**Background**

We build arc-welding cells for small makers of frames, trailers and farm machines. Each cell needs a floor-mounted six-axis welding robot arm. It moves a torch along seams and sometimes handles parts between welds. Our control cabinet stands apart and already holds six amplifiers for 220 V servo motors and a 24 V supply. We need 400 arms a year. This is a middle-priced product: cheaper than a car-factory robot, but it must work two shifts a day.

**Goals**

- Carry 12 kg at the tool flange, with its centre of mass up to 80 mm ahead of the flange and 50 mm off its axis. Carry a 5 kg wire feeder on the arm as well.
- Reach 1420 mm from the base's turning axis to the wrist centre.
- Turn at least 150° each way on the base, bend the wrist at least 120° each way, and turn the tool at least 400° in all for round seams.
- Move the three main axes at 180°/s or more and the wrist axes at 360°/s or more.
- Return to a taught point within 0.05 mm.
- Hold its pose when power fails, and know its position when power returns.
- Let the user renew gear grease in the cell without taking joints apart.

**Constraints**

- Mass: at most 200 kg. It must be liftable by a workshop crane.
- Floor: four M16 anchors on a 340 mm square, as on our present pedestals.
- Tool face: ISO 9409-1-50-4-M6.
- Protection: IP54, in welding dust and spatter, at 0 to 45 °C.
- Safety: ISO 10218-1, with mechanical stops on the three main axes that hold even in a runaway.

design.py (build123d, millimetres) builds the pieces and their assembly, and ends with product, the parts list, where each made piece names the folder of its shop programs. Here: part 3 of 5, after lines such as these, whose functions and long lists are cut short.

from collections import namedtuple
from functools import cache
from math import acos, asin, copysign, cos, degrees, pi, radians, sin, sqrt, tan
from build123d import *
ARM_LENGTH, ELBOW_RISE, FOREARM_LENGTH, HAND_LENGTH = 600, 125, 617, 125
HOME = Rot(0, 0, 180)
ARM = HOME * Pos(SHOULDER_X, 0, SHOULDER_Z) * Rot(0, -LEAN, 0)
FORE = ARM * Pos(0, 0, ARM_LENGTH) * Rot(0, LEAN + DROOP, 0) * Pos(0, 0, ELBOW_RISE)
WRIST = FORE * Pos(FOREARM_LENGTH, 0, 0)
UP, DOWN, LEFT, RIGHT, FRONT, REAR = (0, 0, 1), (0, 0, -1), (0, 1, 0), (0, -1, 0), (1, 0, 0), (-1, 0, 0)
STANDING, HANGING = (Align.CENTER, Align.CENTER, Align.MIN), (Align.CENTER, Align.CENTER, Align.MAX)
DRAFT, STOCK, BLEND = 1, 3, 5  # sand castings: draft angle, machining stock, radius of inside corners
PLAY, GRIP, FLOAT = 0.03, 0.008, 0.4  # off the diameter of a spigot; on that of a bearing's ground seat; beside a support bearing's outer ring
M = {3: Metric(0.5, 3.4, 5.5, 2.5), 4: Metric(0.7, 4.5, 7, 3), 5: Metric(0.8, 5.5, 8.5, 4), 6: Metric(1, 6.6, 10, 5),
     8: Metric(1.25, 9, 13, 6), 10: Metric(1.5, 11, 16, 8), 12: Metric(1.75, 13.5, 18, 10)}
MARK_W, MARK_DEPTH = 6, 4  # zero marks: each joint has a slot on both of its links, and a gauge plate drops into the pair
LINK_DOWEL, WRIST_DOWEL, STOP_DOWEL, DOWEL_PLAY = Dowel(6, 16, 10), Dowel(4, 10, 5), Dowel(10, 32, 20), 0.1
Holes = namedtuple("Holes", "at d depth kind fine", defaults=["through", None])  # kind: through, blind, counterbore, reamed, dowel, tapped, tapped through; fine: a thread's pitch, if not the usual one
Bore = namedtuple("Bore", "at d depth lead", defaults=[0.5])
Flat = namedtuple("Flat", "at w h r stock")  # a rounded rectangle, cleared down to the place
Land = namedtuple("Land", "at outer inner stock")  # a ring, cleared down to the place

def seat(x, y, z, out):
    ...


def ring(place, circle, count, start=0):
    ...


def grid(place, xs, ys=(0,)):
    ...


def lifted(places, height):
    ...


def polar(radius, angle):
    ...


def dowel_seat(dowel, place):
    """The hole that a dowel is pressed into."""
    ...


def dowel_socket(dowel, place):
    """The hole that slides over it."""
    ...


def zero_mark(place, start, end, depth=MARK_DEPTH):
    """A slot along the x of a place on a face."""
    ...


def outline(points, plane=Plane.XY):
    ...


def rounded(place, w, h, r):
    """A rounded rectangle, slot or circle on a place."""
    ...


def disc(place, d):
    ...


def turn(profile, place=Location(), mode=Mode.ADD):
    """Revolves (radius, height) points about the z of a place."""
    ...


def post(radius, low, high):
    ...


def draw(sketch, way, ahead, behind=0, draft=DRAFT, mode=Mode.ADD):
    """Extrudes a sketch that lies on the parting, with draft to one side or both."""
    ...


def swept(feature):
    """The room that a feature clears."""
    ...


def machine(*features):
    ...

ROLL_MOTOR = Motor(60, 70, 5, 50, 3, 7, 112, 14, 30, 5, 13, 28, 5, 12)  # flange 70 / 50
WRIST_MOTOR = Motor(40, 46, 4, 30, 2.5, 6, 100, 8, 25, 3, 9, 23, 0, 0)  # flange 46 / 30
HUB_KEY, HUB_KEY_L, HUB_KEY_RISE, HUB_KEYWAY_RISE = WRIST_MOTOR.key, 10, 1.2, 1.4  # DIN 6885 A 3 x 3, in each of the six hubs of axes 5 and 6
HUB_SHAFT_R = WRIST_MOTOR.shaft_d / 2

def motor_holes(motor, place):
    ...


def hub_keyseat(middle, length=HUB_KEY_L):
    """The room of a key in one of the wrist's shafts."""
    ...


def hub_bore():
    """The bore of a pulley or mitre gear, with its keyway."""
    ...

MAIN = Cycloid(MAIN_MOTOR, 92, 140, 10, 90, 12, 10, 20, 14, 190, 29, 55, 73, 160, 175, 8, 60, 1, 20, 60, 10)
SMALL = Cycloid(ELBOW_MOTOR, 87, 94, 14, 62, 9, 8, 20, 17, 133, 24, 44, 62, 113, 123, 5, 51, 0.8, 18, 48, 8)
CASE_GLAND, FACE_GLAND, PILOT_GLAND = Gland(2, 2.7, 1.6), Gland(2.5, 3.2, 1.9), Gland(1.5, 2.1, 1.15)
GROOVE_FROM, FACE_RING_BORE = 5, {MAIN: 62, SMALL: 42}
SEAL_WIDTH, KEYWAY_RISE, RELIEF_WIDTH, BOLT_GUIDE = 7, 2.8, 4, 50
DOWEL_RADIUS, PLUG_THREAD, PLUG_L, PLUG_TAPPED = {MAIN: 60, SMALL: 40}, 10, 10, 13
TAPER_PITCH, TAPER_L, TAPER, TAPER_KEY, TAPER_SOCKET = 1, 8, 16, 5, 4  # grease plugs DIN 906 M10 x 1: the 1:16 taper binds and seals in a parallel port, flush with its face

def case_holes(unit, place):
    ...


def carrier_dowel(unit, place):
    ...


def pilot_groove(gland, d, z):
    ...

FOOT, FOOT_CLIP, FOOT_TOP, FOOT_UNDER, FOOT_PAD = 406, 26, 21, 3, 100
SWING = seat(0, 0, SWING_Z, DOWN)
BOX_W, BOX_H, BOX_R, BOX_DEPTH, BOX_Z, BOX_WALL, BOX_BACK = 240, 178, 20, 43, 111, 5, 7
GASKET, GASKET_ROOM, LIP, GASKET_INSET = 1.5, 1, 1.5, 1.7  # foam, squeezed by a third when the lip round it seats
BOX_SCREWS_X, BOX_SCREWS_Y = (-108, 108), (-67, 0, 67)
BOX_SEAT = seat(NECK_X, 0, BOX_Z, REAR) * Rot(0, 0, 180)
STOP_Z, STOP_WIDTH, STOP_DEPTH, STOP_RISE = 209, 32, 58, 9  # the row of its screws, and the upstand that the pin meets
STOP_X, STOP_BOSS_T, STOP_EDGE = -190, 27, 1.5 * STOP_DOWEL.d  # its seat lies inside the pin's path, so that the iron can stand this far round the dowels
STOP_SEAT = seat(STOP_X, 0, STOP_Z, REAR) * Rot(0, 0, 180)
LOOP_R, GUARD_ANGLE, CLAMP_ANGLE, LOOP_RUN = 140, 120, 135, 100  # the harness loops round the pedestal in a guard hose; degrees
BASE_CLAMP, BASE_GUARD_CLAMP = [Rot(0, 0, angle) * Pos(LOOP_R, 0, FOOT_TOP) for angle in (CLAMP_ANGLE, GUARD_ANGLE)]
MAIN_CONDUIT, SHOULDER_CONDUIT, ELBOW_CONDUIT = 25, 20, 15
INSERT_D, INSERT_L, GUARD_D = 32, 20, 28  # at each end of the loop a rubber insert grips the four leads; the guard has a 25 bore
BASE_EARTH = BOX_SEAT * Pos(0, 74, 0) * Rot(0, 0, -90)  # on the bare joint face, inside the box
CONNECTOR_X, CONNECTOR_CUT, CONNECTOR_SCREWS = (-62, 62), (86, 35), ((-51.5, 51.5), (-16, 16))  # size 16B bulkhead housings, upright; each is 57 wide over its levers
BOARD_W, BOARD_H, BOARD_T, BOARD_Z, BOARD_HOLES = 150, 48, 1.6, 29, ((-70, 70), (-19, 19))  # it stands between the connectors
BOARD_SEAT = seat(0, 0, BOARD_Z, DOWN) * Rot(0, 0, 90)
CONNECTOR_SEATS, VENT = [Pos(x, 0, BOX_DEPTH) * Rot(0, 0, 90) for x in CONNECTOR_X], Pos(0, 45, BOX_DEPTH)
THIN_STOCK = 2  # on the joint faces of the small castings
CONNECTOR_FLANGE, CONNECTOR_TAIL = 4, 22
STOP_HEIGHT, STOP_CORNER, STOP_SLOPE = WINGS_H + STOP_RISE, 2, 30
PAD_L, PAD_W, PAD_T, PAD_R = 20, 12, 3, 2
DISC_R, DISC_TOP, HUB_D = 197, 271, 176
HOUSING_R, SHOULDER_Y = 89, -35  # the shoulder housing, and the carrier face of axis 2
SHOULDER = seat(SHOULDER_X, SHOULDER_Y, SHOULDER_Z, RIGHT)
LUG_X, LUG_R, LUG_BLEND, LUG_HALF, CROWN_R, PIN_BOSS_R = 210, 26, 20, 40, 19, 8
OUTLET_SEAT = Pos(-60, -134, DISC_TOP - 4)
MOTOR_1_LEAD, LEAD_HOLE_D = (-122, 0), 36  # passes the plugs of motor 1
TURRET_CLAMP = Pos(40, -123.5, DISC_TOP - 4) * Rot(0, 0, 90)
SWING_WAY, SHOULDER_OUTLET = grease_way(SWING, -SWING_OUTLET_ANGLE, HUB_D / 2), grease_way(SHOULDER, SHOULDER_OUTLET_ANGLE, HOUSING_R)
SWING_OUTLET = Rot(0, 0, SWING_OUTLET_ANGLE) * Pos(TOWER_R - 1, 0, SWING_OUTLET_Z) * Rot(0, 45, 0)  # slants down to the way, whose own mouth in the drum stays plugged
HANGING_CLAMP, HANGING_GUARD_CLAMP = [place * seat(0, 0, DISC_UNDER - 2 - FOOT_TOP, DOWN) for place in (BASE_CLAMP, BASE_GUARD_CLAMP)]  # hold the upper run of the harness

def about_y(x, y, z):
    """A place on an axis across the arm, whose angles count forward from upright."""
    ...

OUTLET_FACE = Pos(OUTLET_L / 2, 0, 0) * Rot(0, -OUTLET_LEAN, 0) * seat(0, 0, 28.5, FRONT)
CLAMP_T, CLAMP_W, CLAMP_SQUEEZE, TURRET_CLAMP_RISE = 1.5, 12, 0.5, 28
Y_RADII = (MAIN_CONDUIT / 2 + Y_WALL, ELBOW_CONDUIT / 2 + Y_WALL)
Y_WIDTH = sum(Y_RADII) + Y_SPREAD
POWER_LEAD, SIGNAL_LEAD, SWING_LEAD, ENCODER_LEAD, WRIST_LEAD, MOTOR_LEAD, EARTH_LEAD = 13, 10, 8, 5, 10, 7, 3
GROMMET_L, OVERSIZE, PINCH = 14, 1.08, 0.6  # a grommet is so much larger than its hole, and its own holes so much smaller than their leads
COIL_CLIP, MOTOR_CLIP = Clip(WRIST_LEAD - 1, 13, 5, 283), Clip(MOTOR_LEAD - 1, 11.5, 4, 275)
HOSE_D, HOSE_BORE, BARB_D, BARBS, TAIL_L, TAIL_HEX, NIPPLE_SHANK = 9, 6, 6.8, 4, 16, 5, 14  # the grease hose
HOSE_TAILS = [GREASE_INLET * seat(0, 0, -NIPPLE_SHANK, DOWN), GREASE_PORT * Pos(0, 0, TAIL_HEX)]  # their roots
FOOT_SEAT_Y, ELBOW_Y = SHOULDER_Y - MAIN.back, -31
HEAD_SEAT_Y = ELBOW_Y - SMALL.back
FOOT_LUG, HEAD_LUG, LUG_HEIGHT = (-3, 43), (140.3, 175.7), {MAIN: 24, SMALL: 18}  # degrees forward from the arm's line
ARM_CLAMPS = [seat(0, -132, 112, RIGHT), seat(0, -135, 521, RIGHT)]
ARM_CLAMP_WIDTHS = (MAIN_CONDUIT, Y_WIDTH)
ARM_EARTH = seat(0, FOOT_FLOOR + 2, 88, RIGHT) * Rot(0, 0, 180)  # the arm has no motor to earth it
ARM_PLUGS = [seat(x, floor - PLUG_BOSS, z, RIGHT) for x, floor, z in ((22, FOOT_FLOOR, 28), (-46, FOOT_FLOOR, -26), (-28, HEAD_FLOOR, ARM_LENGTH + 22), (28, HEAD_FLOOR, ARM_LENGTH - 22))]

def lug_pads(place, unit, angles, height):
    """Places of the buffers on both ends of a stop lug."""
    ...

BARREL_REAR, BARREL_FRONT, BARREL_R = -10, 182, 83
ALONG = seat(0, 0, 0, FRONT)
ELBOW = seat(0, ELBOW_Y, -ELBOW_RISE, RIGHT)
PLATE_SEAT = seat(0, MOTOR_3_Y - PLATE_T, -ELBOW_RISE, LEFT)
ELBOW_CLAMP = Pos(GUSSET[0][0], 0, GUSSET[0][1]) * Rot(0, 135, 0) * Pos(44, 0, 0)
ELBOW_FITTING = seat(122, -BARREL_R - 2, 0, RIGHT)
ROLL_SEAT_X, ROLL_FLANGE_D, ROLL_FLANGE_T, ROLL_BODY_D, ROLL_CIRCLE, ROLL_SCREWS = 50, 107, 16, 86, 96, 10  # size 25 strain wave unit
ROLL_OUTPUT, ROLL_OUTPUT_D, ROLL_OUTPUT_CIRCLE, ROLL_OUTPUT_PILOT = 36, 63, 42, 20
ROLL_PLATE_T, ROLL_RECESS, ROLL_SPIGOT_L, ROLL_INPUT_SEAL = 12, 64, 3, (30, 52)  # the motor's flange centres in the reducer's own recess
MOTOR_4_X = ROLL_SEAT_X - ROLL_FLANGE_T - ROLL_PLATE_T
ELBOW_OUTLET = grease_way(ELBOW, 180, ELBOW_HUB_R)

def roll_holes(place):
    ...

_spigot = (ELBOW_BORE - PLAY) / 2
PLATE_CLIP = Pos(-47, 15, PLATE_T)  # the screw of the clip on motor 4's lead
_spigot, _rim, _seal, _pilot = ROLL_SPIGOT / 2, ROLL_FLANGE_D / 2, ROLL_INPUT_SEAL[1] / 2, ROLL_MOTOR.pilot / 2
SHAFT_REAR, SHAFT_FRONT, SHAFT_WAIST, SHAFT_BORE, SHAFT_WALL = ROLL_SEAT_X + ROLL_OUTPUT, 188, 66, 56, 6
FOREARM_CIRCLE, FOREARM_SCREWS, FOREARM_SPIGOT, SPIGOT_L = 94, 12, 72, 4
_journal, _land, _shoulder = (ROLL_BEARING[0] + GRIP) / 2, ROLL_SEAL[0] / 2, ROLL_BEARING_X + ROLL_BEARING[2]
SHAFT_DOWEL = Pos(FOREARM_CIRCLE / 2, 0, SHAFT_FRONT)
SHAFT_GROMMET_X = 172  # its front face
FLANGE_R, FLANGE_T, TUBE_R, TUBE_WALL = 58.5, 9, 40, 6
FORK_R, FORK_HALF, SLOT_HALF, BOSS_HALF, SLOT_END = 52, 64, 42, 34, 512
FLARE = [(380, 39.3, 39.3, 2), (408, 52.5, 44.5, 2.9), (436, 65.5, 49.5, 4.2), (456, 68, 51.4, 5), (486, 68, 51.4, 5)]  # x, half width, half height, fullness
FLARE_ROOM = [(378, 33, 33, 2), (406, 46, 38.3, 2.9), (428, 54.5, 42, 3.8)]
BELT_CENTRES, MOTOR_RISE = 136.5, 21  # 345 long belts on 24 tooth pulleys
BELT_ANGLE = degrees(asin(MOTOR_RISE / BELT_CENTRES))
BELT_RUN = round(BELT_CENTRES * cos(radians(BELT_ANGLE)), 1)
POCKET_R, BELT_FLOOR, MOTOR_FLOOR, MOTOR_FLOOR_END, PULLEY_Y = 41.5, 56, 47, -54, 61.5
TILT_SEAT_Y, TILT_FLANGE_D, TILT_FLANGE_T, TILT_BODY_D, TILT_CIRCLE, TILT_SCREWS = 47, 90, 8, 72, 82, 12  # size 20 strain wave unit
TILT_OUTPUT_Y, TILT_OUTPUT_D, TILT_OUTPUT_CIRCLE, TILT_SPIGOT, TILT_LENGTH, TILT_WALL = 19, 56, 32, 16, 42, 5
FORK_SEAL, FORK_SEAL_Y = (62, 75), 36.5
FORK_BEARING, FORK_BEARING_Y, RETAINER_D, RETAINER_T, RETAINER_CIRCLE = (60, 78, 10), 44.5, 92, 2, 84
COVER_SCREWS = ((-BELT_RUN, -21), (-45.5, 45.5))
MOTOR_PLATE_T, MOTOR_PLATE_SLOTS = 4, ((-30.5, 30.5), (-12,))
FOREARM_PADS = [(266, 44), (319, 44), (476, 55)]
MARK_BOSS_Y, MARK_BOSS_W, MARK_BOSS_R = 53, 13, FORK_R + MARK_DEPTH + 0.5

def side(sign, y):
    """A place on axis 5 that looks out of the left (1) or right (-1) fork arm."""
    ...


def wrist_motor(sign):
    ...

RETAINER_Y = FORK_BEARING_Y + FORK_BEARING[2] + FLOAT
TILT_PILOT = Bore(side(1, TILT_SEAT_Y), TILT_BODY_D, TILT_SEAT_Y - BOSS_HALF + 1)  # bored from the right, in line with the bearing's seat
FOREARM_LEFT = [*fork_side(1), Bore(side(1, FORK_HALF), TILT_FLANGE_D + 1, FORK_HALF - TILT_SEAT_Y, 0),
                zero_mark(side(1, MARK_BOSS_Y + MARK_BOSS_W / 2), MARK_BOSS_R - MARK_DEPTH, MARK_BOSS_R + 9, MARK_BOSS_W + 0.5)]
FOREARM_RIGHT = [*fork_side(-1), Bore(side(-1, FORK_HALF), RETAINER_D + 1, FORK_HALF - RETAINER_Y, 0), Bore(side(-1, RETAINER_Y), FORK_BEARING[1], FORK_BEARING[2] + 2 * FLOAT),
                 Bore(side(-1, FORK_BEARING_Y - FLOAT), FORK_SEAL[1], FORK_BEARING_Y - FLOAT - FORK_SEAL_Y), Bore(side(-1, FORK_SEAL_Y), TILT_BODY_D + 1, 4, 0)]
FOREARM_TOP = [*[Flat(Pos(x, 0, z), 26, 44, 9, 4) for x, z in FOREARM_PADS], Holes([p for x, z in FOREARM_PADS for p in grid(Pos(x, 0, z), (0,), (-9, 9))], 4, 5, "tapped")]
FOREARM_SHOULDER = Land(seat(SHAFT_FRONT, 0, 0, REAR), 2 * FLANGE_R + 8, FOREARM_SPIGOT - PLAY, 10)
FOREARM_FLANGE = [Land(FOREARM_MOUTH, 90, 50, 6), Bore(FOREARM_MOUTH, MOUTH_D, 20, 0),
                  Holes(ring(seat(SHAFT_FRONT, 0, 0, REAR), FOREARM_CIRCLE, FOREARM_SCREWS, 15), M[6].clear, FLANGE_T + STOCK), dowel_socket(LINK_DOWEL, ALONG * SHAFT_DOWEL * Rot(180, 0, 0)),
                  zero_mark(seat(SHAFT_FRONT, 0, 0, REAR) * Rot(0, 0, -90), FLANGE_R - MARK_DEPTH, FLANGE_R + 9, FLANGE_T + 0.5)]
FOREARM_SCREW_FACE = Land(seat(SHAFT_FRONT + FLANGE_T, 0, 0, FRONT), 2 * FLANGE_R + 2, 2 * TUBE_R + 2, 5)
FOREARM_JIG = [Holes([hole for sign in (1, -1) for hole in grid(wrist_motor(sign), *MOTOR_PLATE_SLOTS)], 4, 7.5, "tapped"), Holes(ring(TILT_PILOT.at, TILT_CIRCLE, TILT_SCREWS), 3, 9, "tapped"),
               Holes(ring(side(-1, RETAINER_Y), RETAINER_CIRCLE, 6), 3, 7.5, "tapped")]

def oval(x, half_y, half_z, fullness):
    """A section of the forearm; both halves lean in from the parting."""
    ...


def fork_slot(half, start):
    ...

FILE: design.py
@cache
def forearm_blank():
    rear, front, fork = SHAFT_FRONT - SPIGOT_L - STOCK, SHAFT_FRONT + FLANGE_T + STOCK, seat(FOREARM_LENGTH - BELT_RUN / 2, 0, 0, LEFT)
    with BuildPart() as tube:
        turn(post(FLANGE_R, rear - 5, front + 5), ALONG)
        draw(rounded(Pos((rear + front) / 2, 0, 0), front - rear, 200, 0), UP, 70, 70, mode=Mode.INTERSECT)
        turn(post(TUBE_R, SHAFT_FRONT, 390), ALONG)
    with BuildPart() as slot:  # the tilt housing's ring swings through the wide part, its barrel turns between the bosses
        draw(fork_slot(SLOT_HALF, SLOT_END), UP, 60, 60, -DRAFT)
        extrude(disc(side(1, 0), 2 * FORK_R - 2), FORK_HALF, both=True, mode=Mode.SUBTRACT)
        draw(fork_slot(BOSS_HALF, SLOT_END + 15), UP, 60, 60, -DRAFT)
    with BuildPart() as blank:
        extrude(rounded(fork, BELT_RUN + 2 * FORK_R, 2 * FORK_R, FORK_R), 70, both=True)
        draw(rounded(Pos(FOREARM_LENGTH, 0, 0), 500, 2 * (FORK_HALF + STOCK), 0), UP, 60, 60, mode=Mode.INTERSECT)
        loft([oval(*row) for row in FLARE], ruled=True)
        add(tube.part)
        add(slot.part, mode=Mode.SUBTRACT)
        for x, z in FOREARM_PADS:  # seats for the user's hose clips
            draw(rounded(Pos(x, 0, z - 9), 15, 32, 4), UP, 11, draft=3)
        draw(rounded(Pos(FOREARM_LENGTH + MARK_BOSS_R - 4, MARK_BOSS_Y, 0), 8, MARK_BOSS_W, 0), UP, 7, 7, 2)  # boss of the zero mark
    return blank.part


@cache
def forearm_core():
    bore, motors = TUBE_R - TUBE_WALL, FOREARM_LENGTH - BELT_RUN
    with BuildPart() as core:
        turn([(0, 174), (bore - 4, 174), (bore - 4, 200), (bore, 210), (bore, 384), (0, 384)], ALONG)
        loft([oval(*row) for row in FLARE_ROOM], ruled=True)
        extrude(rounded(seat(420, 0, 0, FRONT), 2 * BOSS_HALF, 79, 12), 32)
        extrude(rounded(seat(448, 0, 0, FRONT), 2 * BOSS_HALF + 0.6, 87, 5), SLOT_END - TUBE_WALL - 448)
        extrude(rounded(seat(motors, 0, 0, LEFT), 44, 76, 8), 70, both=True)
    return core.part


def make_forearm():
    with BuildPart() as forearm:
        add(forearm_blank())
        add(forearm_core(), mode=Mode.SUBTRACT)
        machine(*FOREARM_LEFT, TILT_PILOT, *FOREARM_RIGHT, *FOREARM_TOP, FOREARM_SHOULDER, *FOREARM_FLANGE, FOREARM_SCREW_FACE, *FOREARM_JIG)
    return forearm.part


# The wrist lead runs uncut to a boot in the shaft's mouth, and on in four tails to the motors' own plugs
BOOT_NECK, BOOT_NECK_L, BOOT_D, BOOT_L, FINGER_L, POWER_TAIL, ENCODER_TAIL = 13, 18, 19, 32, 10, 5, 4.5
BOOT = Pos(0, 0, SHAFT_GROMMET_X - GROMMET_L)
BOOT_TAILS = [(d, sign * x, sign * y) for sign in (1, -1) for d, x, y in ((POWER_TAIL, 5, 0), (ENCODER_TAIL, 0, 5))]


def make_breakout_boot():
    """Heat-shrunk on the end of the wrist lead's sheath, with a finger for each tail."""
    with BuildPart() as boot:
        turn([(0, 0), (BOOT_NECK / 2, 0), (BOOT_NECK / 2, BOOT_NECK_L), (BOOT_D / 2, BOOT_NECK_L + 8), (BOOT_D / 2, BOOT_L), (0, BOOT_L)])
        turn([(0, 0), (WRIST_LEAD / 2, 0), (WRIST_LEAD / 2, BOOT_NECK_L), (BOOT_D / 2 - 1.5, BOOT_NECK_L + 8), (BOOT_D / 2 - 1.5, BOOT_L - 2), (0, BOOT_L - 2)], mode=Mode.SUBTRACT)
        for d, x, y in BOOT_TAILS:
            turn(post(d / 2 + 1, BOOT_L, BOOT_L + FINGER_L), Pos(x, y, 0))
            turn(post(d / 2, BOOT_L - 3, BOOT_L + FINGER_L), Pos(x, y, 0), Mode.SUBTRACT)
    return boot.part


def make_wrist_grommet():
    """Membrane grommet, drawn free: holds the boot and shuts the roll shaft."""
    lead, rim = (BOOT_NECK - PINCH) / 2, SHAFT_BORE / 2 + 0.5
    with BuildPart() as grommet:
        turn([(lead, 0), (rim, 0), (rim, -GROMMET_L), (rim - 2.5, -GROMMET_L), (rim - 2.5, -4), (lead + 4, -4), (lead + 4, -GROMMET_L), (lead, -GROMMET_L)])
    return grommet.part


# the covers and their gaskets: origin on axis 5
COVER_MIDDLE, COVER_FLAT_R, COVER_H, COVER_RIM, COVER_WALL, COVER_GRIP = Pos(-BELT_RUN / 2, 0, 0), 30, 14, 3.5, 3.6, 4
COVER_GASKET_RADII = (FORK_R - GASKET_INSET, 40.6)
COVER_UNDER = [Flat(seat(-BELT_RUN / 2, 0, 0, DOWN), BELT_RUN + 2 * FORK_R + 20, 2 * FORK_R + 20, 0, 4),
               Flat(seat(-BELT_RUN / 2, 0, GASKET_ROOM, DOWN), BELT_RUN + 2 * (FORK_R - LIP), 2 * (FORK_R - LIP), FORK_R - LIP, GASKET_ROOM),
               Flat(seat(0, 0, 11, DOWN), 30, 30, 15, 2), Flat(seat(12 - BELT_RUN, MOTOR_RISE - 0.5, 9.5, DOWN), 56, 28, 14, 4)]  # room for the pulleys
COVER_HOLES = [Holes(grid(Pos(0, 0, 8), *COVER_SCREWS), 6, 8 - COVER_GRIP, "counterbore"), Holes(grid(Pos(0, 0, COVER_GRIP), *COVER_SCREWS), M[3].clear, COVER_GRIP)]


def cover_section(radius, z):
    return rounded(COVER_MIDDLE * Pos(0, 0, z), BELT_RUN + 2 * radius, 2 * radius, radius)


@cache
def wrist_cover_blank():
    with BuildPart() as blank:
        loft([cover_section(FORK_R + 0.1, -THIN_STOCK), cover_section(FORK_R - 0.1, COVER_RIM), cover_section(COVER_FLAT_R, COVER_H)], ruled=True)
    return blank.part


@cache
def wrist_cover_core():
    with BuildPart() as core:
        loft([cover_section(POCKET_R + 0.2, -THIN_STOCK), cover_section(POCKET_R, COVER_RIM - 0.5), cover_section(COVER_FLAT_R - 1, COVER_H - COVER_WALL)], ruled=True)
    return core.part


def make_wrist_cover():
    with BuildPart() as cover:
        add(wrist_cover_blank())
        add(wrist_cover_core(), mode=Mode.SUBTRACT)
        machine(*COVER_UNDER, *COVER_HOLES)
    return cover.part


def make_cover_gasket():
    with BuildPart() as gasket:
        for radius, mode in zip(COVER_GASKET_RADII, (Mode.ADD, Mode.SUBTRACT)):
            extrude(cover_section(radius, 0), GASKET, mode=mode)
        machine(Holes(grid(Pos(0, 0, GASKET), *COVER_SCREWS), M[3].clear, GASKET))
    return gasket.part


MOTOR_PLATE = [(-37, -20), (37, -20), (37, -7), (21, 9), (21, 20), (-10, 20), (-37, -7)]

MOTOR_PLATE_R, MOTOR_PLATE_BORE, BELT_TAKE_UP = 2.5, WRIST_MOTOR.pilot + 0.2, 3
MOTOR_PLATE_THREADS = Holes(motor_holes(WRIST_MOTOR, Pos(0, 0, MOTOR_PLATE_T)), WRIST_MOTOR.screw, MOTOR_PLATE_T, "tapped through")


def wrist_motor_plate_face():
    with BuildSketch() as face:
        Polygon(*MOTOR_PLATE, align=None)
        fillet(vertices(), MOTOR_PLATE_R)
        Circle(MOTOR_PLATE_BORE / 2, mode=Mode.SUBTRACT)
        with Locations(grid(Location(), *MOTOR_PLATE_SLOTS)):
            SlotCenterToCenter(BELT_TAKE_UP, M[4].clear, mode=Mode.SUBTRACT)
    return face.sketch


def make_wrist_motor_plate():
    """Slides in its slots to tension the belt"""
    with BuildPart() as plate:
        extrude(wrist_motor_plate_face(), MOTOR_PLATE_T, dir=UP)
        machine(MOTOR_PLATE_THREADS)
    return plate.part


def bearing_retainer_face():
    with BuildSketch() as face:
        Circle(RETAINER_D / 2)
        Circle(FORK_BEARING[1] / 2 - 2.5, mode=Mode.SUBTRACT)
        with PolarLocations(RETAINER_CIRCLE / 2, 6):
            Circle(M[3].clear / 2, mode=Mode.SUBTRACT)
    return face.sketch


def make_bearing_retainer():
    with BuildPart() as retainer:
        extrude(bearing_retainer_face(), RETAINER_T, dir=UP)
    return retainer.part


# ---------------------------------------------------------------- tilt housing and hand: origin at the wrist centre, parted at Z = 0
TILT_R, TILT_HALF, NOSE_R, NOSE_FROM, NOSE_X = 41, 32, 40, 62, 76
TWIST_FLANGE_T, TWIST_BODY_D, TWIST_BODY_L, TWIST_CIRCLE, TWIST_SCREWS = 8, 56, 20, 72, 16  # size 17 strain wave unit
TWIST_NOSE_D, TWIST_OUTPUT, TWIST_OUTPUT_D, TWIST_OUTPUT_CIRCLE = 60, 30, 46, 27
TRUNNION_SPIGOT, TRUNNION_CIRCLE, TRUNNION_GRIP = 42, 50, 10
MITRE_MODULE, MITRE_TEETH, MITRE_BACK, MITRE_FACE, MITRE_HUB, MITRE_SCREW_Z = 1.25, 20, 23, 5.5, 19, 19
SMALL_BEARING, SMALL_BEARING_Y = (8, 19, 6), (25, 46)  # 698
BEVEL_SEAL, BEVEL_SEAL_Y = (10, 22), 53.5
TILT_RELIEF_Y, TILT_WASHER_T, TILT_WASHER_GAP, NOSE_PAD_Y = 24, 2, 18, 41.2
TILT_OUTPUT_ANGLES, TILT_DOWEL_ANGLE = [way * angle for way in (1, -1) for angle in (67.5, 112.5, 157.5)], 40  # no screw head stands beside the mitre gear; the washer covers the dowel
WRIST_PLUG_SEATS = [seat(-TILT_R, 0, 0, REAR), seat(0, 0, -TILT_R, DOWN)]  # inlet and outlet of the mitre gears' grease
_tilt_left, _tilt_right, _nose = seat(0, TILT_HALF, 0, LEFT), seat(0, -TILT_HALF, 0, RIGHT), seat(NOSE_X, 0, 0, FRONT)
_cheek = Pos((NOSE_FROM - 60) / 2, 0, 0)
_output = seat(0, TILT_OUTPUT_Y, 0, LEFT)


def tilt_output_holes(place):
    return [place * Pos(*polar(TILT_OUTPUT_CIRCLE / 2, angle)) for angle in TILT_OUTPUT_ANGLES]


TILT_DOWEL = _output * Pos(*polar(TILT_OUTPUT_CIRCLE / 2, TILT_DOWEL_ANGLE))
TILT_LEFT = [Flat(_tilt_left * _cheek, NOSE_FROM + 60, 110, 0, 10), Bore(_tilt_left, TILT_BODY_D + 2, TILT_HALF - TILT_RELIEF_Y, 0), Bore(seat(0, TILT_RELIEF_Y, 0, LEFT), TILT_OUTPUT_D + 0.1, TILT_RELIEF_Y - TILT_OUTPUT_Y),
             Holes(tilt_output_holes(_output), M[5].clear, TILT_WALL + 4), Holes([TILT_DOWEL], WRIST_DOWEL.d, TILT_WALL + 4, "reamed"),
             zero_mark(seat(0, NOSE_PAD_Y, 0, LEFT), NOSE_FROM - 5, NOSE_X + 5, 2.5)]  # serves axes 5 and 6
TILT_RIGHT = [Flat(_tilt_right * _cheek, NOSE_FROM + 60, 110, 0, 10), Bore(_tilt_right, TRUNNION_SPIGOT, TILT_HALF + TILT_OUTPUT_Y - TILT_WALL),
              Bore(seat(0, TILT_OUTPUT_Y - TILT_WALL, 0, RIGHT), TILT_SPIGOT, TILT_WALL + 0.5), Holes(ring(_tilt_right, TRUNNION_CIRCLE, 6, 30), 3, 7.5, "tapped")]
TILT_JIG = [Holes(WRIST_PLUG_SEATS, PLUG_THREAD, 9, "tapped through", TAPER_PITCH), Holes(grid(seat(0, 0, -NOSE_R, DOWN), (36, 62)), 4, 6, "tapped"),  # and small threads for the user's clips
            Holes([Rot(angle, 0, 0) * seat(NOSE_X - 10, -NOSE_R, 0, RIGHT) for angle in (-22.5, 22.5)], 3, 5, "tapped")]
TILT_FRONT = [Land(_nose, 2 * NOSE_R + 8, 40, 5), Bore(_nose, TWIST_BODY_D, TWIST_BODY_L + 1), Holes(ring(_nose, TWIST_CIRCLE, TWIST_SCREWS, 11.25), 3, 9, "tapped")]


@cache
def tilt_housing_blank():
    with BuildPart() as blank:
        extrude(disc(seat(0, 0, 0, LEFT), 2 * TILT_R), NOSE_R + 2, both=True)
        turn(post(NOSE_R, 0, NOSE_X + 6), ALONG)
        draw(rounded(Pos(NOSE_X - 5, NOSE_PAD_Y - 5, 0), 22, 10, 0), UP, 11, 11, 2)  # pad of the zero mark
        draw(outline([(-50, -36), (-8, -36), (2, -41.5), (NOSE_X + STOCK, -41.5), (NOSE_X + STOCK, 41.5), (2, 41.5), (-8, 36), (-50, 36)]), UP, 45, 45, 1.5, Mode.INTERSECT)
    return blank.part


@cache
def tilt_housing_core():
    room, nose, wall = TRUNNION_SPIGOT / 2 - STOCK, TWIST_BODY_D / 2 - STOCK, TILT_OUTPUT_Y - TILT_WALL - STOCK
    with BuildPart() as core:
        turn([(0, -wall), (room, -wall), (TILT_R - 12, -wall + 2), (TILT_R - 8, -wall + 6), (TILT_R - 8, 14), (TILT_R - 12, 18), (room, 20), (room, 46), (0, 46)], seat(0, 0, 0, RIGHT))
        turn([(0, 16), (15, 16), (15, 32), (19, 42), (nose, NOSE_X - TWIST_BODY_L + 2), (nose, NOSE_X + 8), (0, NOSE_X + 8)], ALONG)
    return core.part


def make_tilt_housing():
    with BuildPart() as housing:
        add(tilt_housing_blank())
        add(tilt_housing_core(), mode=Mode.SUBTRACT)
        machine(*TILT_LEFT, *TILT_RIGHT, *TILT_FRONT, *TILT_JIG)
    return housing.part


def tilt_washer_face():
    with BuildSketch() as face:
        Circle(TRUNNION_SPIGOT / 2 - 0.5)
        Circle(TILT_SPIGOT / 2 + 2, mode=Mode.SUBTRACT)
        Rectangle(TRUNNION_SPIGOT, TILT_WASHER_GAP, align=(Align.MIN, Align.CENTER), mode=Mode.SUBTRACT)
        fillet([v for v in vertices() if v.X > 0], 1)
        with Locations(tilt_output_holes(Location())):
            Circle(M[5].clear / 2, mode=Mode.SUBTRACT)
    return face.sketch


def make_tilt_washer():
    """Spreads the heads of the output screws on the aluminium; open toward the mitre gear"""
    with BuildPart() as washer:
        extrude(tilt_washer_face(), TILT_WASHER_T, dir=UP)
    return washer.part


# trunnion and bevel shaft: z outward from the wrist centre
BEVEL_SEAT, GEAR_SEAT = SMALL_BEARING[1] + 0.02, SMALL_BEARING[0] - 0.01  # only the inner rings are pressed
_spigot, _journal, _bore, _end = (TRUNNION_SPIGOT - PLAY) / 2, (FORK_BEARING[0] + GRIP) / 2, BEVEL_SEAT / 2, FORK_BEARING_Y + FORK_BEARING[2]
(_inner, _outer), _land, _seal, _top = SMALL_BEARING_Y, FORK_SEAL[0] / 2, BEVEL_SEAL[1] / 2, BEVEL_SEAL_Y + SEAL_WIDTH
TRUNNION_OUTSIDE = [(_spigot - 0.5, _inner), (_spigot, _inner + 0.5), (_spigot, TILT_HALF), (_land - 1, TILT_HALF), (_land, TILT_HALF + 2.5), (_land, FORK_BEARING_Y), (_journal, FORK_BEARING_Y),
                    (_journal, _end - 0.5), (_journal - 0.5, _end), (_seal + 4, _end), (_seal + 4, _top - 0.5), (_seal + 3.5, _top)]
TRUNNION_INSIDE = [(_bore + 0.3, _inner), (_bore, _inner + 0.3), (_bore, _inner + SMALL_BEARING[2]), (_bore - 1.5, _inner + SMALL_BEARING[2]), (_bore - 1.5, _outer - FLOAT), (_bore, _outer - FLOAT),
                   (_bore, BEVEL_SEAL_Y - 0.5), (_bore + 0.5, BEVEL_SEAL_Y), (_seal, BEVEL_SEAL_Y), (_seal, _top - 0.5), (_seal + 0.5, _top)]
TRUNNION_HOLES = [Holes(ring(Pos(0, 0, _end), TRUNNION_CIRCLE, 6, 30), 6, _end - TILT_HALF - TRUNNION_GRIP, "counterbore"), Holes(ring(Pos(0, 0, TILT_HALF + TRUNNION_GRIP), TRUNNION_CIRCLE, 6, 30), M[3].clear, TRUNNION_GRIP)]
BEVEL_JOURNAL, BEVEL_SHAFT_FROM, BEVEL_SHAFT_TO = SMALL_BEARING[0] + GRIP / 2, 11, 73.5
_seat, _journal, _land, _collar = GEAR_SEAT / 2, BEVEL_JOURNAL / 2, BEVEL_SEAL[0] / 2, _outer + SMALL_BEARING[2]
BEVEL_SHAFT = [(_seat - 0.5, BEVEL_SHAFT_FROM), (_seat, BEVEL_SHAFT_FROM + 0.5), (_seat, _inner - 1), (_journal, _inner - 0.5), (_journal, _collar), (_land, _collar), (_land, PULLEY_Y - 1), (_land - 0.4, PULLEY_Y),
               (_seat, PULLEY_Y), (_seat, BEVEL_SHAFT_TO - 0.5), (_seat - 0.5, BEVEL_SHAFT_TO)]
MITRE_KEY_Z, PULLEY_KEY_Z = (BEVEL_SHAFT_FROM + MITRE_BACK) / 2, (PULLEY_Y + BEVEL_SHAFT_TO) / 2
BEVEL_KEYSEATS = [hub_keyseat(z) for z in (MITRE_KEY_Z, PULLEY_KEY_Z)]
SHIM, SPACER = [(SMALL_BEARING[0] + 0.1, 11, length) for length in (_inner - MITRE_BACK, _outer - _inner - SMALL_BEARING[2])]


def make_trunnion():
    with BuildPart() as trunnion:
        turn([*TRUNNION_OUTSIDE, *TRUNNION_INSIDE[::-1]])
        machine(*TRUNNION_HOLES)
    return trunnion.part


def make_bevel_shaft():
    with BuildPart() as shaft:
        turn([(0, BEVEL_SHAFT_FROM), *BEVEL_SHAFT, (0, BEVEL_SHAFT_TO)])
        machine(*BEVEL_KEYSEATS)
    return shaft.part


def make_sleeve(bore, outer, length):
    with BuildPart() as sleeve:
        turn([(bore / 2, 0), (outer / 2, 0), (outer / 2, length), (bore / 2, length)])
    return sleeve.part


def make_bevel_shim():
    """Sets the mitre gears' backlash."""
    return make_sleeve(*SHIM)


def make_bevel_spacer():
    """Stands between the inner rings."""
    return make_sleeve(*SPACER)


def make_mitre_gear():
    """Apex of the pitch cone at the origin, hub toward +z."""
    m, cone = MITRE_MODULE, MITRE_MODULE * MITRE_TEETH / sqrt(2)
    base, toe, root_45 = cone * cos(radians(20)), 1 - MITRE_FACE / cone, sqrt(0.5)

    def on_back_cone(rise):
        return (cone + rise) * root_45, (cone - rise) * root_45

    def half(rise):
        roll = acos(min(base / (cone + rise), 1))
        return degrees((pi * m / 2 - 0.16) / (2 * cone) + tan(radians(20)) - radians(20) - tan(roll) + roll) / root_45

    def teeth(z):
        flank = [(on_back_cone(rise * m), half(rise * m)) for rise in (-1.25, -0.6, 0, 0.55, 1.1)]
        points = [polar(r * z / h, 360 * k / MITRE_TEETH + way * a) for k in range(MITRE_TEETH) for way in (-1, 1) for (r, h), a in flank[::-way]]
        return outline(points, Plane.XY.offset(z))

    tip, root = on_back_cone(m), on_back_cone(-2 * m)
    with BuildPart() as gear:
        loft([teeth(6), teeth(16)], ruled=True)
        turn([(0, root[1] * toe), (root[0] * toe, root[1] * toe), (tip[0] * toe, tip[1] * toe), tip, root, (0, root[1])], mode=Mode.INTERSECT)
        turn(post(MITRE_HUB / 2, root[1] - 0.2, MITRE_BACK))
        extrude(hub_bore(), MITRE_BACK, mode=Mode.SUBTRACT)
        machine(MITRE_THREAD)
    return gear.part


MITRE_THREAD = Holes([seat(MITRE_HUB / 2, 0, MITRE_SCREW_Z, FRONT)], 4, MITRE_HUB / 2 - 2, "tapped through")

# tool flange to ISO 9409-1-50-4-M6: z along axis 6 as X of the tilt housing
TOOL_D, TOOL_FROM, TOOL_RECESS, TOOL_RECESS_DEPTH, TOOL_CIRCLE, TOOL_GRIP = 63, 110, 31.5, 6, 50, 8
TOOL_HUB_D, TOOL_PILOT = 44, 14
TOOL_SEAT_X = NOSE_X + TWIST_OUTPUT
TOOL_OUTSIDE = [(TOOL_HUB_D / 2 - 0.5, TOOL_SEAT_X), (TOOL_HUB_D / 2, TOOL_SEAT_X + 0.5), (TOOL_HUB_D / 2, TOOL_FROM), (TOOL_D / 2 - 0.5, TOOL_FROM), (TOOL_D / 2, TOOL_FROM + 0.5),
                (TOOL_D / 2, HAND_LENGTH - 1), (TOOL_D / 2 - 1, HAND_LENGTH)]
TOOL_INSIDE = [(TOOL_PILOT / 2 + 0.5, TOOL_SEAT_X), (TOOL_PILOT / 2, TOOL_SEAT_X + 0.5), (TOOL_PILOT / 2, HAND_LENGTH - TOOL_RECESS_DEPTH),
               (TOOL_RECESS / 2, HAND_LENGTH - TOOL_RECESS_DEPTH), (TOOL_RECESS / 2, HAND_LENGTH - 0.5), (TOOL_RECESS / 2 + 0.5, HAND_LENGTH)]
_tool_face = Pos(0, 0, HAND_LENGTH)
TOOL_FEATURES = [Holes(ring(_tool_face, TWIST_OUTPUT_CIRCLE, 6), 9.5, HAND_LENGTH - TOOL_SEAT_X - TOOL_GRIP, "counterbore"),
                 Holes(ring(Pos(0, 0, TOOL_SEAT_X + TOOL_GRIP), TWIST_OUTPUT_CIRCLE, 6), M[5].clear, TOOL_GRIP),
                 Holes(ring(_tool_face, TOOL_CIRCLE, 4, 45), 6, 10, "tapped"), Holes(ring(_tool_face, TOOL_CIRCLE, 1, 90), 6, 8, "dowel"),
                 zero_mark(_tool_face, TOOL_D / 2 - MARK_DEPTH, TOOL_D / 2 + 9, HAND_LENGTH - TOOL_FROM + 0.5)]
TOOL_DOWEL = Pos(*polar(18, 30), TOOL_SEAT_X) * Rot(180, 0, 0)


def make_tool_flange():
    with BuildPart() as flange:
        turn([*TOOL_OUTSIDE, *TOOL_INSIDE[::-1]])
        machine(*TOOL_FEATURES, dowel_seat(WRIST_DOWEL, TOOL_DOWEL))
    return flange.part


# ---------------------------------------------------------------- strain wave units (bought): z = 0 is the flange's seat, the output looks up
# case: its outside; race: radius, start and end of the output's crossed roller bearing; cam: radius, start and end of the wave generator; pilot: diameter, and z of its O-ring
Wave = namedtuple("Wave", "case entry flange holes screw race face out_holes out_screw spigot cam pilot")
_body, _rim = (ROLL_BODY_D - PLAY) / 2, ROLL_FLANGE_D / 2
ROLL_UNIT = Wave([(_rim, -ROLL_FLANGE_T), (_rim, 0), (_body, 0), (_body, 33)], ROLL_OUTPUT_D, (-ROLL_FLANGE_T, 0), tuple(roll_holes(Location())), 5,
                 (ROLL_OUTPUT_D / 2, 14, 28), ROLL_OUTPUT, tuple(ring(Location(), ROLL_OUTPUT_CIRCLE, 8, 22.5)), 8, ROLL_OUTPUT_PILOT, (30, -12, 5), (ROLL_BODY_D, 5))
_body, _rim, _face = (TILT_BODY_D - PLAY) / 2, TILT_FLANGE_D / 2, TILT_SEAT_Y - TILT_OUTPUT_Y
TILT_UNIT = Wave([(30, _face - TILT_LENGTH), (33, -TILT_FLANGE_T), (_rim, -TILT_FLANGE_T), (_rim, 0), (_body, 0), (_body, _face - 6.5), (_body - 0.5, _face - 6)], BEVEL_SEAL[0], (-TILT_FLANGE_T, 0),
                 tuple(ring(Location(), TILT_CIRCLE, TILT_SCREWS)), 3, ((TILT_OUTPUT_D - PLAY) / 2, 12, 19), _face, tuple(tilt_output_holes(Location())), 5, TILT_SPIGOT, (24, -3, 6), (TILT_BODY_D, 5))
_body = (TWIST_BODY_D - PLAY) / 2
TWIST_UNIT = Wave([(12, MITRE_BACK + 2 - NOSE_X), (12, -TWIST_BODY_L), (_body, -TWIST_BODY_L), (_body, 0), (NOSE_R, 0), (NOSE_R, TWIST_FLANGE_T), (TWIST_NOSE_D / 2, TWIST_FLANGE_T),
                   (TWIST_NOSE_D / 2, TOOL_FROM - NOSE_X - 1)], SMALL_BEARING[0], (0, TWIST_FLANGE_T), tuple(ring(Location(), TWIST_CIRCLE, TWIST_SCREWS, 11.25)), 3,
                  ((TWIST_OUTPUT_D - PLAY) / 2, 13, 25), TWIST_OUTPUT, tuple(ring(Location(), TWIST_OUTPUT_CIRCLE, 6)), 5, TOOL_PILOT, (20, -14, -2), (TWIST_BODY_D, -5))
TILT_OUTPUT_PILOT = (TILT_OUTPUT_D, _face - 2.2)
ROLL_SHAFT_END = MOTOR_4_X + ROLL_MOTOR.shaft_l - ROLL_SEAT_X  # the floor of the wave generator's bore is screwed on to it


def wave_output_profile(unit, gap):
    (r, start, end), low, face = unit.race, unit.cam[1], unit.face + (10 if gap else 0)
    return [(0, low - gap), (r + gap, low - gap), (r + gap, start - gap), (r + 3 + gap, start - gap), (r + 3 + gap, end + gap), (r + gap, end + gap), (r + gap, face), (0, face)]


def make_wave_case(unit):
    entry, (back, front) = unit.entry / 2 + 0.05, unit.flange
    with BuildPart() as case:
        turn([(entry, unit.case[0][1]), *unit.case, (entry, unit.case[-1][1])])
        turn(wave_output_profile(unit, 0.02), mode=Mode.SUBTRACT)
        machine(Holes(lifted(unit.holes, front), M[unit.screw].clear, front - back), pilot_groove(PILOT_GLAND, *unit.pilot))
        if unit is ROLL_UNIT:
            machine(Bore(seat(0, 0, back, DOWN), ROLL_RECESS, ROLL_SPIGOT_L + 0.5, 0))
        if unit is TWIST_UNIT:  # the screws of its seal cap, in their notches
            with Locations(ring(Pos(0, 0, unit.case[-1][1] - 3.5), TWIST_NOSE_D - 4, TWIST_SCREWS)):
                Cylinder(2.6, 4, align=STANDING, mode=Mode.SUBTRACT)
                Cylinder(1.8, 2, align=STANDING)
    return case.part


def wave_threads(unit):
    return Holes(lifted(unit.out_holes, unit.face), unit.out_screw, 2 * unit.out_screw, "counterbore")


def make_wave_output(unit):
    """The flexspline's cup, in one with the inner ring of the output bearing."""
    (r, low, high), spigot = unit.cam, (unit.spigot - PLAY) / 2
    with BuildPart() as output:
        turn(wave_output_profile(unit, 0))
        turn(post(r + 0.03, low, high + 8), mode=Mode.SUBTRACT)
        turn([(0, unit.face), (spigot, unit.face), (spigot, unit.face + 3.5), (spigot - 0.5, unit.face + 4), (0, unit.face + 4)])
        if unit is TILT_UNIT:
            machine(pilot_groove(PILOT_GLAND, *TILT_OUTPUT_PILOT), dowel_socket(WRIST_DOWEL, Pos(*polar(TILT_OUTPUT_CIRCLE / 2, -TILT_DOWEL_ANGLE), unit.face)))
        if unit is TWIST_UNIT:
            machine(dowel_socket(WRIST_DOWEL, Pos(0, 0, -NOSE_X) * TOOL_DOWEL * Rot(180, 0, 0)))
        machine(wave_threads(unit))
    return output.part


def make_wave_generator(unit):
    r, low, high = unit.cam
    shaft = SMALL_BEARING[0] / 2
    with BuildPart() as cam:
        turn(post(r, low + 0.03, high))
        if unit is ROLL_UNIT:  # keyed to the motor's shaft; the seal runs on its hub
            hub, start = ROLL_INPUT_SEAL[0] / 2, ROLL_SHAFT_END - ROLL_MOTOR.shaft_l + ROLL_MOTOR.boss + 1
            turn([(0, start), (hub - 1, start), (hub, start + 2), (hub, high), (0, high)])
            machine(Bore(seat(0, 0, start, DOWN), ROLL_MOTOR.shaft_d + 0.01, ROLL_SHAFT_END - start), Holes([Pos(0, 0, high)], M[ROLL_MOTOR.end_screw].clear, high - start))
            extrude(rounded(Pos(5, 0, start), 2 * (ROLL_MOTOR.shaft_d / 2 + KEYWAY_RISE - 5), ROLL_MOTOR.key, 0), ROLL_SHAFT_END - start - 1, mode=Mode.SUBTRACT)
        elif unit is TILT_UNIT:
            turn(post(shaft, TILT_SEAT_Y - BEVEL_SHAFT_TO, high))
            turn(post(unit.entry / 2, TILT_SEAT_Y - PULLEY_Y, high))
            add(swept(hub_keyseat(TILT_SEAT_Y - PULLEY_KEY_Z)))
        else:
            turn(post(shaft, BEVEL_SHAFT_FROM - NOSE_X, high))
            turn(post(shaft + 1.5, MITRE_BACK - NOSE_X, MITRE_BACK - NOSE_X + 1.5))
            add(swept(hub_keyseat(MITRE_KEY_Z - NOSE_X)))
    return cam.part


# ---------------------------------------------------------------- standard parts
PULLEY_TEETH, BELT_PITCH, BELT_WIDTH, BELT_TEETH = 24, 3, 9, 115  # HTD 3M
PULLEY_HUB_D, PULLEY_HUB_L, PULLEY_FLANGE_D, PULLEY_FLANGE_T, PULLEY_FACE = 19, 7.5, 26, 1, 10
PULLEY_PITCH_R, BELT_LAND, BELT_BACK = PULLEY_TEETH * BELT_PITCH / (2 * pi), 0.38, 0.8
BELT_Y = PULLEY_Y + PULLEY_FLANGE_T + PULLEY_FACE / 2
PULLEY_THREAD = Holes([seat(PULLEY_PITCH_R, 0, 0, FRONT)], 4, PULLEY_PITCH_R - 2, "tapped through")
HUB_THREAD = Holes([seat(PULLEY_HUB_D / 2, 0, -(PULLEY_FACE + PULLEY_HUB_L) / 2, FRONT)], 4, PULLEY_HUB_D / 2 - 2, "tapped through")


def make_pulley(flanged):
    """The belt's middle is on z = 0. The driven pulley guides it; the motor's has a hub and no flanges, so that the belt slides on."""
    tip, half = PULLEY_PITCH_R - BELT_LAND, PULLEY_FACE / 2
    with BuildPart() as pulley:
        with BuildSketch():
            Circle(tip)
            with PolarLocations(tip, PULLEY_TEETH):
                SlotOverall(2.56, 2, mode=Mode.SUBTRACT)
        extrude(amount=half, both=True)
        if flanged:
            for z in (-half - PULLEY_FLANGE_T, half):
                turn(post(PULLEY_FLANGE_D / 2, z, z + PULLEY_FLANGE_T))
        else:
            turn(post(PULLEY_HUB_D / 2, -half - PULLEY_HUB_L, -half))
        extrude(hub_bore(), half + PULLEY_HUB_L, both=True, mode=Mode.SUBTRACT)
        machine(PULLEY_THREAD if flanged else HUB_THREAD)
    return pulley.part


def make_belt():
    """Round pulleys at the origin and at x = BELT_CENTRES."""
    r, wrap = PULLEY_PITCH_R, pi * PULLEY_PITCH_R

    def point(s, h):
        back, s = divmod(s % (BELT_TEETH * BELT_PITCH), BELT_CENTRES + wrap)
        x, y = (s, r + h) if s < BELT_CENTRES else (BELT_CENTRES + (r + h) * sin((s - BELT_CENTRES) / r), (r + h) * cos((s - BELT_CENTRES) / r))
        return (BELT_CENTRES - x, -y) if back else (x, y)

    tooth = [(-1, 0), (-0.7, 0.85), (0, 1.15), (0.7, 0.85), (1, 0)]
    with BuildPart() as belt:
        with BuildSketch():
            with Locations((BELT_CENTRES / 2, 0)):
                SlotCenterToCenter(BELT_CENTRES, 2 * (r + BELT_BACK))
            Polygon(*[point(k * BELT_PITCH + u, -BELT_LAND - h) for k in range(BELT_TEETH) for u, h in tooth][::-1], align=None, mode=Mode.SUBTRACT)
        extrude(amount=BELT_WIDTH / 2, both=True)
    return belt.part


def make_bearing_ring(size, outer):
    bore, outside, width = size
    split = bore / 2 + 0.32 * (outside - bore) / 2
    with BuildPart() as bearing:
        a, b = (split, outside / 2) if outer else (bore / 2, split)
        turn([(a, 0), (b, 0), (b, width), (a, width)])
    return bearing.part


def make_shaft_seal(shaft, bore):
    """Air side on z = 0; the lip is drawn as it sits on the shaft."""
    r, h, w = shaft / 2, (bore - shaft) / 2, SEAL_WIDTH
    case = [(0.93, 0), (1, 0.1), (1, 0.9), (0.93, 1), (0.76, 1), (0.72, 0.95), (0.72, 0.28)]
    lip = [(0.3, 0.28), (0.25, 0.42), (0.36, 0.6), (0.36, 0.88), (0.23, 0.95), (0, 0.72), (0.2, 0.28), (0.22, 0)]
    with BuildPart() as seal:
        turn([*[(r + a * h, b * w) for a, b in case], *[(r + a * w, b * w) for a, b in lip]])
    return seal.part


def make_o_ring(bore, cord):
    with BuildPart() as o_ring:
        Torus((bore + cord) / 2, cord / 2)
    return o_ring.part


def make_dowel(dowel):
    """The joint's face is on z = 0; the fit is m6."""
    r, low, high = (dowel.d + GRIP) / 2, -dowel.pressed, dowel.length - dowel.pressed
    with BuildPart() as pin:
        turn([(0, low), (r - 0.4, low), (r, low + 0.8), (r, high - 0.8), (r - 0.4, high), (0, high)])
    return pin.part


@cache
def make_cap_screw(d, length):
    r, head, edge = d / 2, M[d].head / 2, 0.09 * d
    with BuildPart() as screw:
        turn([(0, -length), (r - edge, -length), (r, edge - length), (r, 0), (head, 0), (head, d - edge), (head - edge, d), (0, d)])
        with BuildSketch(Plane.XY.offset(d)):
            RegularPolygon(M[d].key / 2, 6, major_radius=False)
        extrude(amount=-0.55 * d, mode=Mode.SUBTRACT)
    return screw.part


@cache
def make_set_screw(d, length):
    with BuildPart() as screw:
        turn([(0, -length), (0.38 * d, -length), (d / 2, 0.12 * d - length), (d / 2, 0), (0, 0)])
        with BuildSketch():
            RegularPolygon(d / 4, 6, major_radius=False)
        extrude(amount=-2, mode=Mode.SUBTRACT)
    return screw.part


# ---------------------------------------------------------------- where the units stand
FLIP = Rot(180, 0, 0)
SWING_DRIVE, SHOULDER_DRIVE, ELBOW_DRIVE = HOME * SWING, HOME * SHOULDER, FORE * ELBOW
MAIN_DRIVES = (SWING_DRIVE, SHOULDER_DRIVE)
SHOULDER_CASE, ELBOW_CASE = ARM * seat(0, SHOULDER_Y, 0, RIGHT), ARM * seat(0, ELBOW_Y, ARM_LENGTH, RIGHT)
MAIN_SHAFTS, ELBOW_SHAFT = lifted(MAIN_DRIVES, -MAIN.gap), ELBOW_DRIVE * Pos(0, 0, -SMALL.gap)
ROLL_AXIS, TILT_AXIS, TWIST_AXIS = FORE * ALONG, FORE * side(-1, 0), WRIST * ALONG
ROLL_DRIVE, TILT_DRIVE, TWIST_DRIVE = ROLL_AXIS * Pos(0, 0, ROLL_SEAT_X), TILT_AXIS * Pos(0, 0, -TILT_SEAT_Y), TWIST_AXIS * Pos(0, 0, NOSE_X)
ROLL_MOTOR_SEAT, ROLL_FLANGE_SEAT = ROLL_AXIS * Pos(0, 0, MOTOR_4_X), ROLL_DRIVE * Pos(0, 0, -ROLL_FLANGE_T) * FLIP
RING_SEAT, MOTOR_PLATE_SEAT = ROLL_AXIS * Pos(0, 0, BARREL_FRONT), FORE * PLATE_SEAT
BOX = HOME * BOX_SEAT
SIDES = (1, -1)
WRIST_MOTORS, COVER_SEATS = [FORE * wrist_motor(sign) for sign in SIDES], [FORE * side(sign, FORK_HALF) for sign in SIDES]
WRIST_SHAFTS = [place * Rot(0, 0, -BELT_ANGLE) for place in WRIST_MOTORS]
PULLEY_TURN = 180 / PULLEY_TEETH - BELT_ANGLE  # the driven pulleys stand half a tooth on
DRIVEN_SHAFTS = [FORE * side(sign, 0) * Rot(0, 0, PULLEY_TURN) for sign in SIDES]
MOTOR_PULLEYS, PULLEYS = lifted(WRIST_SHAFTS, BELT_Y - MOTOR_FLOOR), lifted(DRIVEN_SHAFTS, BELT_Y)
MITRES = [DRIVEN_SHAFTS[1], TWIST_AXIS * Rot(0, 0, 180 / MITRE_TEETH - PULLEY_TURN)]
RETAINER_SEAT = TILT_AXIS * Pos(0, 0, RETAINER_Y)
CARRIER_RING_SEAT, TILT_WASHER_SEAT = ELBOW_DRIVE * Pos(0, 0, -SMALL.wall) * FLIP, TILT_DRIVE * Pos(0, 0, TILT_UNIT.face + TILT_WALL)
HARNESS_SADDLES, GUARD_SADDLES, ARM_SADDLES = [HOME * BASE_CLAMP, HOME * HANGING_CLAMP], [HOME * BASE_GUARD_CLAMP, HOME * HANGING_GUARD_CLAMP], [ARM * place for place in ARM_CLAMPS]
SADDLES = [*[(place, INSERT_D) for place in HARNESS_SADDLES], *zip(ARM_SADDLES, ARM_CLAMP_WIDTHS), (HOME * TURRET_CLAMP, SHOULDER_CONDUIT), (FORE * ELBOW_CLAMP, ELBOW_CONDUIT),
           *[(place, GUARD_D) for place in GUARD_SADDLES]]
BRANCH = Pos((ARM_CLAMPS[1] * Pos(Y_RADII[0] - Y_WIDTH / 2, 0, Y_RADII[0] - CLAMP_SQUEEZE / 2)).position)
MOTOR_CLIP_SEAT = PLATE_SEAT * PLATE_CLIP * Pos(-MOTOR_CLIP.screw, 0, 0)
EAR_CLIPS = lifted([HOME * place for place in HOSE_TAILS], TAIL_L / 2)
FITTINGS = [HOME * OUTLET_SEAT * OUTLET_FACE, FORE * ELBOW_FITTING]
STOP_PADS = [*[HOME * STOP_SEAT * seat(way[0] * STOP_WIDTH / 2, STOP_HEIGHT / 2, LUG_X + STOP_X, way) * Rot(0, 0, 90) for way in (FRONT, REAR)],
             *lug_pads(ARM * about_y(0, 0, 0), MAIN, FOOT_LUG, FOOT_SEAT_Y + LUG_HEIGHT[MAIN] - PAD_W),
             *lug_pads(ARM * about_y(0, 0, ARM_LENGTH), SMALL, HEAD_LUG, HEAD_SEAT_Y + LUG_HEIGHT[SMALL] - PAD_W)]
INSERTS = [place * seat(0, 0, (INSERT_D - CLAMP_SQUEEZE) / 2, LEFT) for place in (BASE_CLAMP, HANGING_CLAMP)]
SWING_GROMMET = HOME * Pos(*MOTOR_1_LEAD, DISC_TOP + 3 - GROMMET_L / 2)
EARTH_SEATS = [HOME * BASE_EARTH, ARM * ARM_EARTH]

FLOOR_PLUGS, SWING_PLUGS = ring(HOME * Pos(0, 0, FOOT_TOP), 2 * LOOP_R, 4), lifted([HOME * SWING_WAY, HOME * SWING_OUTLET], -0.5)
GREASE_PLUGS = [*[ARM * place for place in ARM_PLUGS], *lifted([HOME * SHOULDER_OUTLET, FORE * ELBOW_OUTLET], -0.5), *[WRIST * place for place in WRIST_PLUG_SEATS]]
LINK_DOWELS = [*[carrier_dowel(MAIN, drive) for drive in MAIN_DRIVES], carrier_dowel(SMALL, ELBOW_DRIVE), ROLL_AXIS * SHAFT_DOWEL]
WRIST_DOWELS = [WRIST * TILT_DOWEL, TWIST_AXIS * TOOL_DOWEL]
BEVEL_KEYS, GRUB_LENGTH = [MITRES[0] * keyseat.at for keyseat in BEVEL_KEYSEATS], 4


def case_screws(unit, drive):
    return case_holes(unit, drive * Pos(0, 0, unit.seat) * FLIP)


def motor_screws(motor, flange):
    return [hole * FLIP for hole in motor_holes(motor, flange * Pos(0, 0, -motor.flange))]


def pilot_rings(gland, d, z, *drives):
    return d - 2 * gland.cord, gland.cord, lifted(drives, z)


def face_rings(unit, *drives):
    return FACE_RING_BORE[unit], FACE_GLAND.cord, lifted(drives, -FACE_GLAND.depth / 2)


# O-rings, drawn free: bore, cord, places. Trunnion, forearm, outlet and motors are set on flange sealant, and the connectors come with gaskets
O_RINGS = {
    "Main O-ring": pilot_rings(CASE_GLAND, MAIN.pilot, MAIN.back + GROOVE_FROM, *MAIN_DRIVES),
    "Elbow O-ring": pilot_rings(CASE_GLAND, SMALL.pilot, SMALL.back + GROOVE_FROM, ELBOW_DRIVE),
    "Main carrier O-ring": face_rings(MAIN, *MAIN_DRIVES),
    "Elbow carrier O-ring": face_rings(SMALL, ELBOW_DRIVE),
    "Roll O-ring": pilot_rings(PILOT_GLAND, *ROLL_UNIT.pilot, ROLL_DRIVE),
    "Tilt O-ring": pilot_rings(PILOT_GLAND, *TILT_UNIT.pilot, TILT_DRIVE),
    "Tilt output O-ring": pilot_rings(PILOT_GLAND, *TILT_OUTPUT_PILOT, TILT_DRIVE),
    "Twist O-ring": pilot_rings(PILOT_GLAND, *TWIST_UNIT.pilot, TWIST_DRIVE),
}


def grub_place(place, holes):
    """A set screw in a hub's thread. Its tip bears on the key and holds the hub along the shaft; the key carries the torque."""
    mouth = holes.at[0]
    return place * mouth * Pos(0, 0, HUB_SHAFT_R + HUB_KEY_RISE + GRUB_LENGTH - Vector(mouth.position.X, mouth.position.Y).length)


HUB_GRUBS = [grub_place(place, thread) for places, thread in ((MOTOR_PULLEYS, HUB_THREAD), (PULLEYS, PULLEY_THREAD), (MITRES, MITRE_THREAD)) for place in places]

# ISO 4762 cap screws, class 12.9: thread, length, and where their heads bear. All screws but the earth screws are set with thread lock, which also seals their holes and heads
SCREWS = {
    "Box screw": (5, 50, grid(BOX * Pos(0, 0, BOX_DEPTH), BOX_SCREWS_X, BOX_SCREWS_Y)),
    "Connector screw": (4, 10, [hole for place in lifted(CONNECTOR_SEATS, CONNECTOR_FLANGE) for hole in grid(BOX * place, *CONNECTOR_SCREWS)]),
    "Board screw": (3, 8, grid(BOX * BOARD_SEAT * Pos(0, 0, BOARD_T), *BOARD_HOLES)),
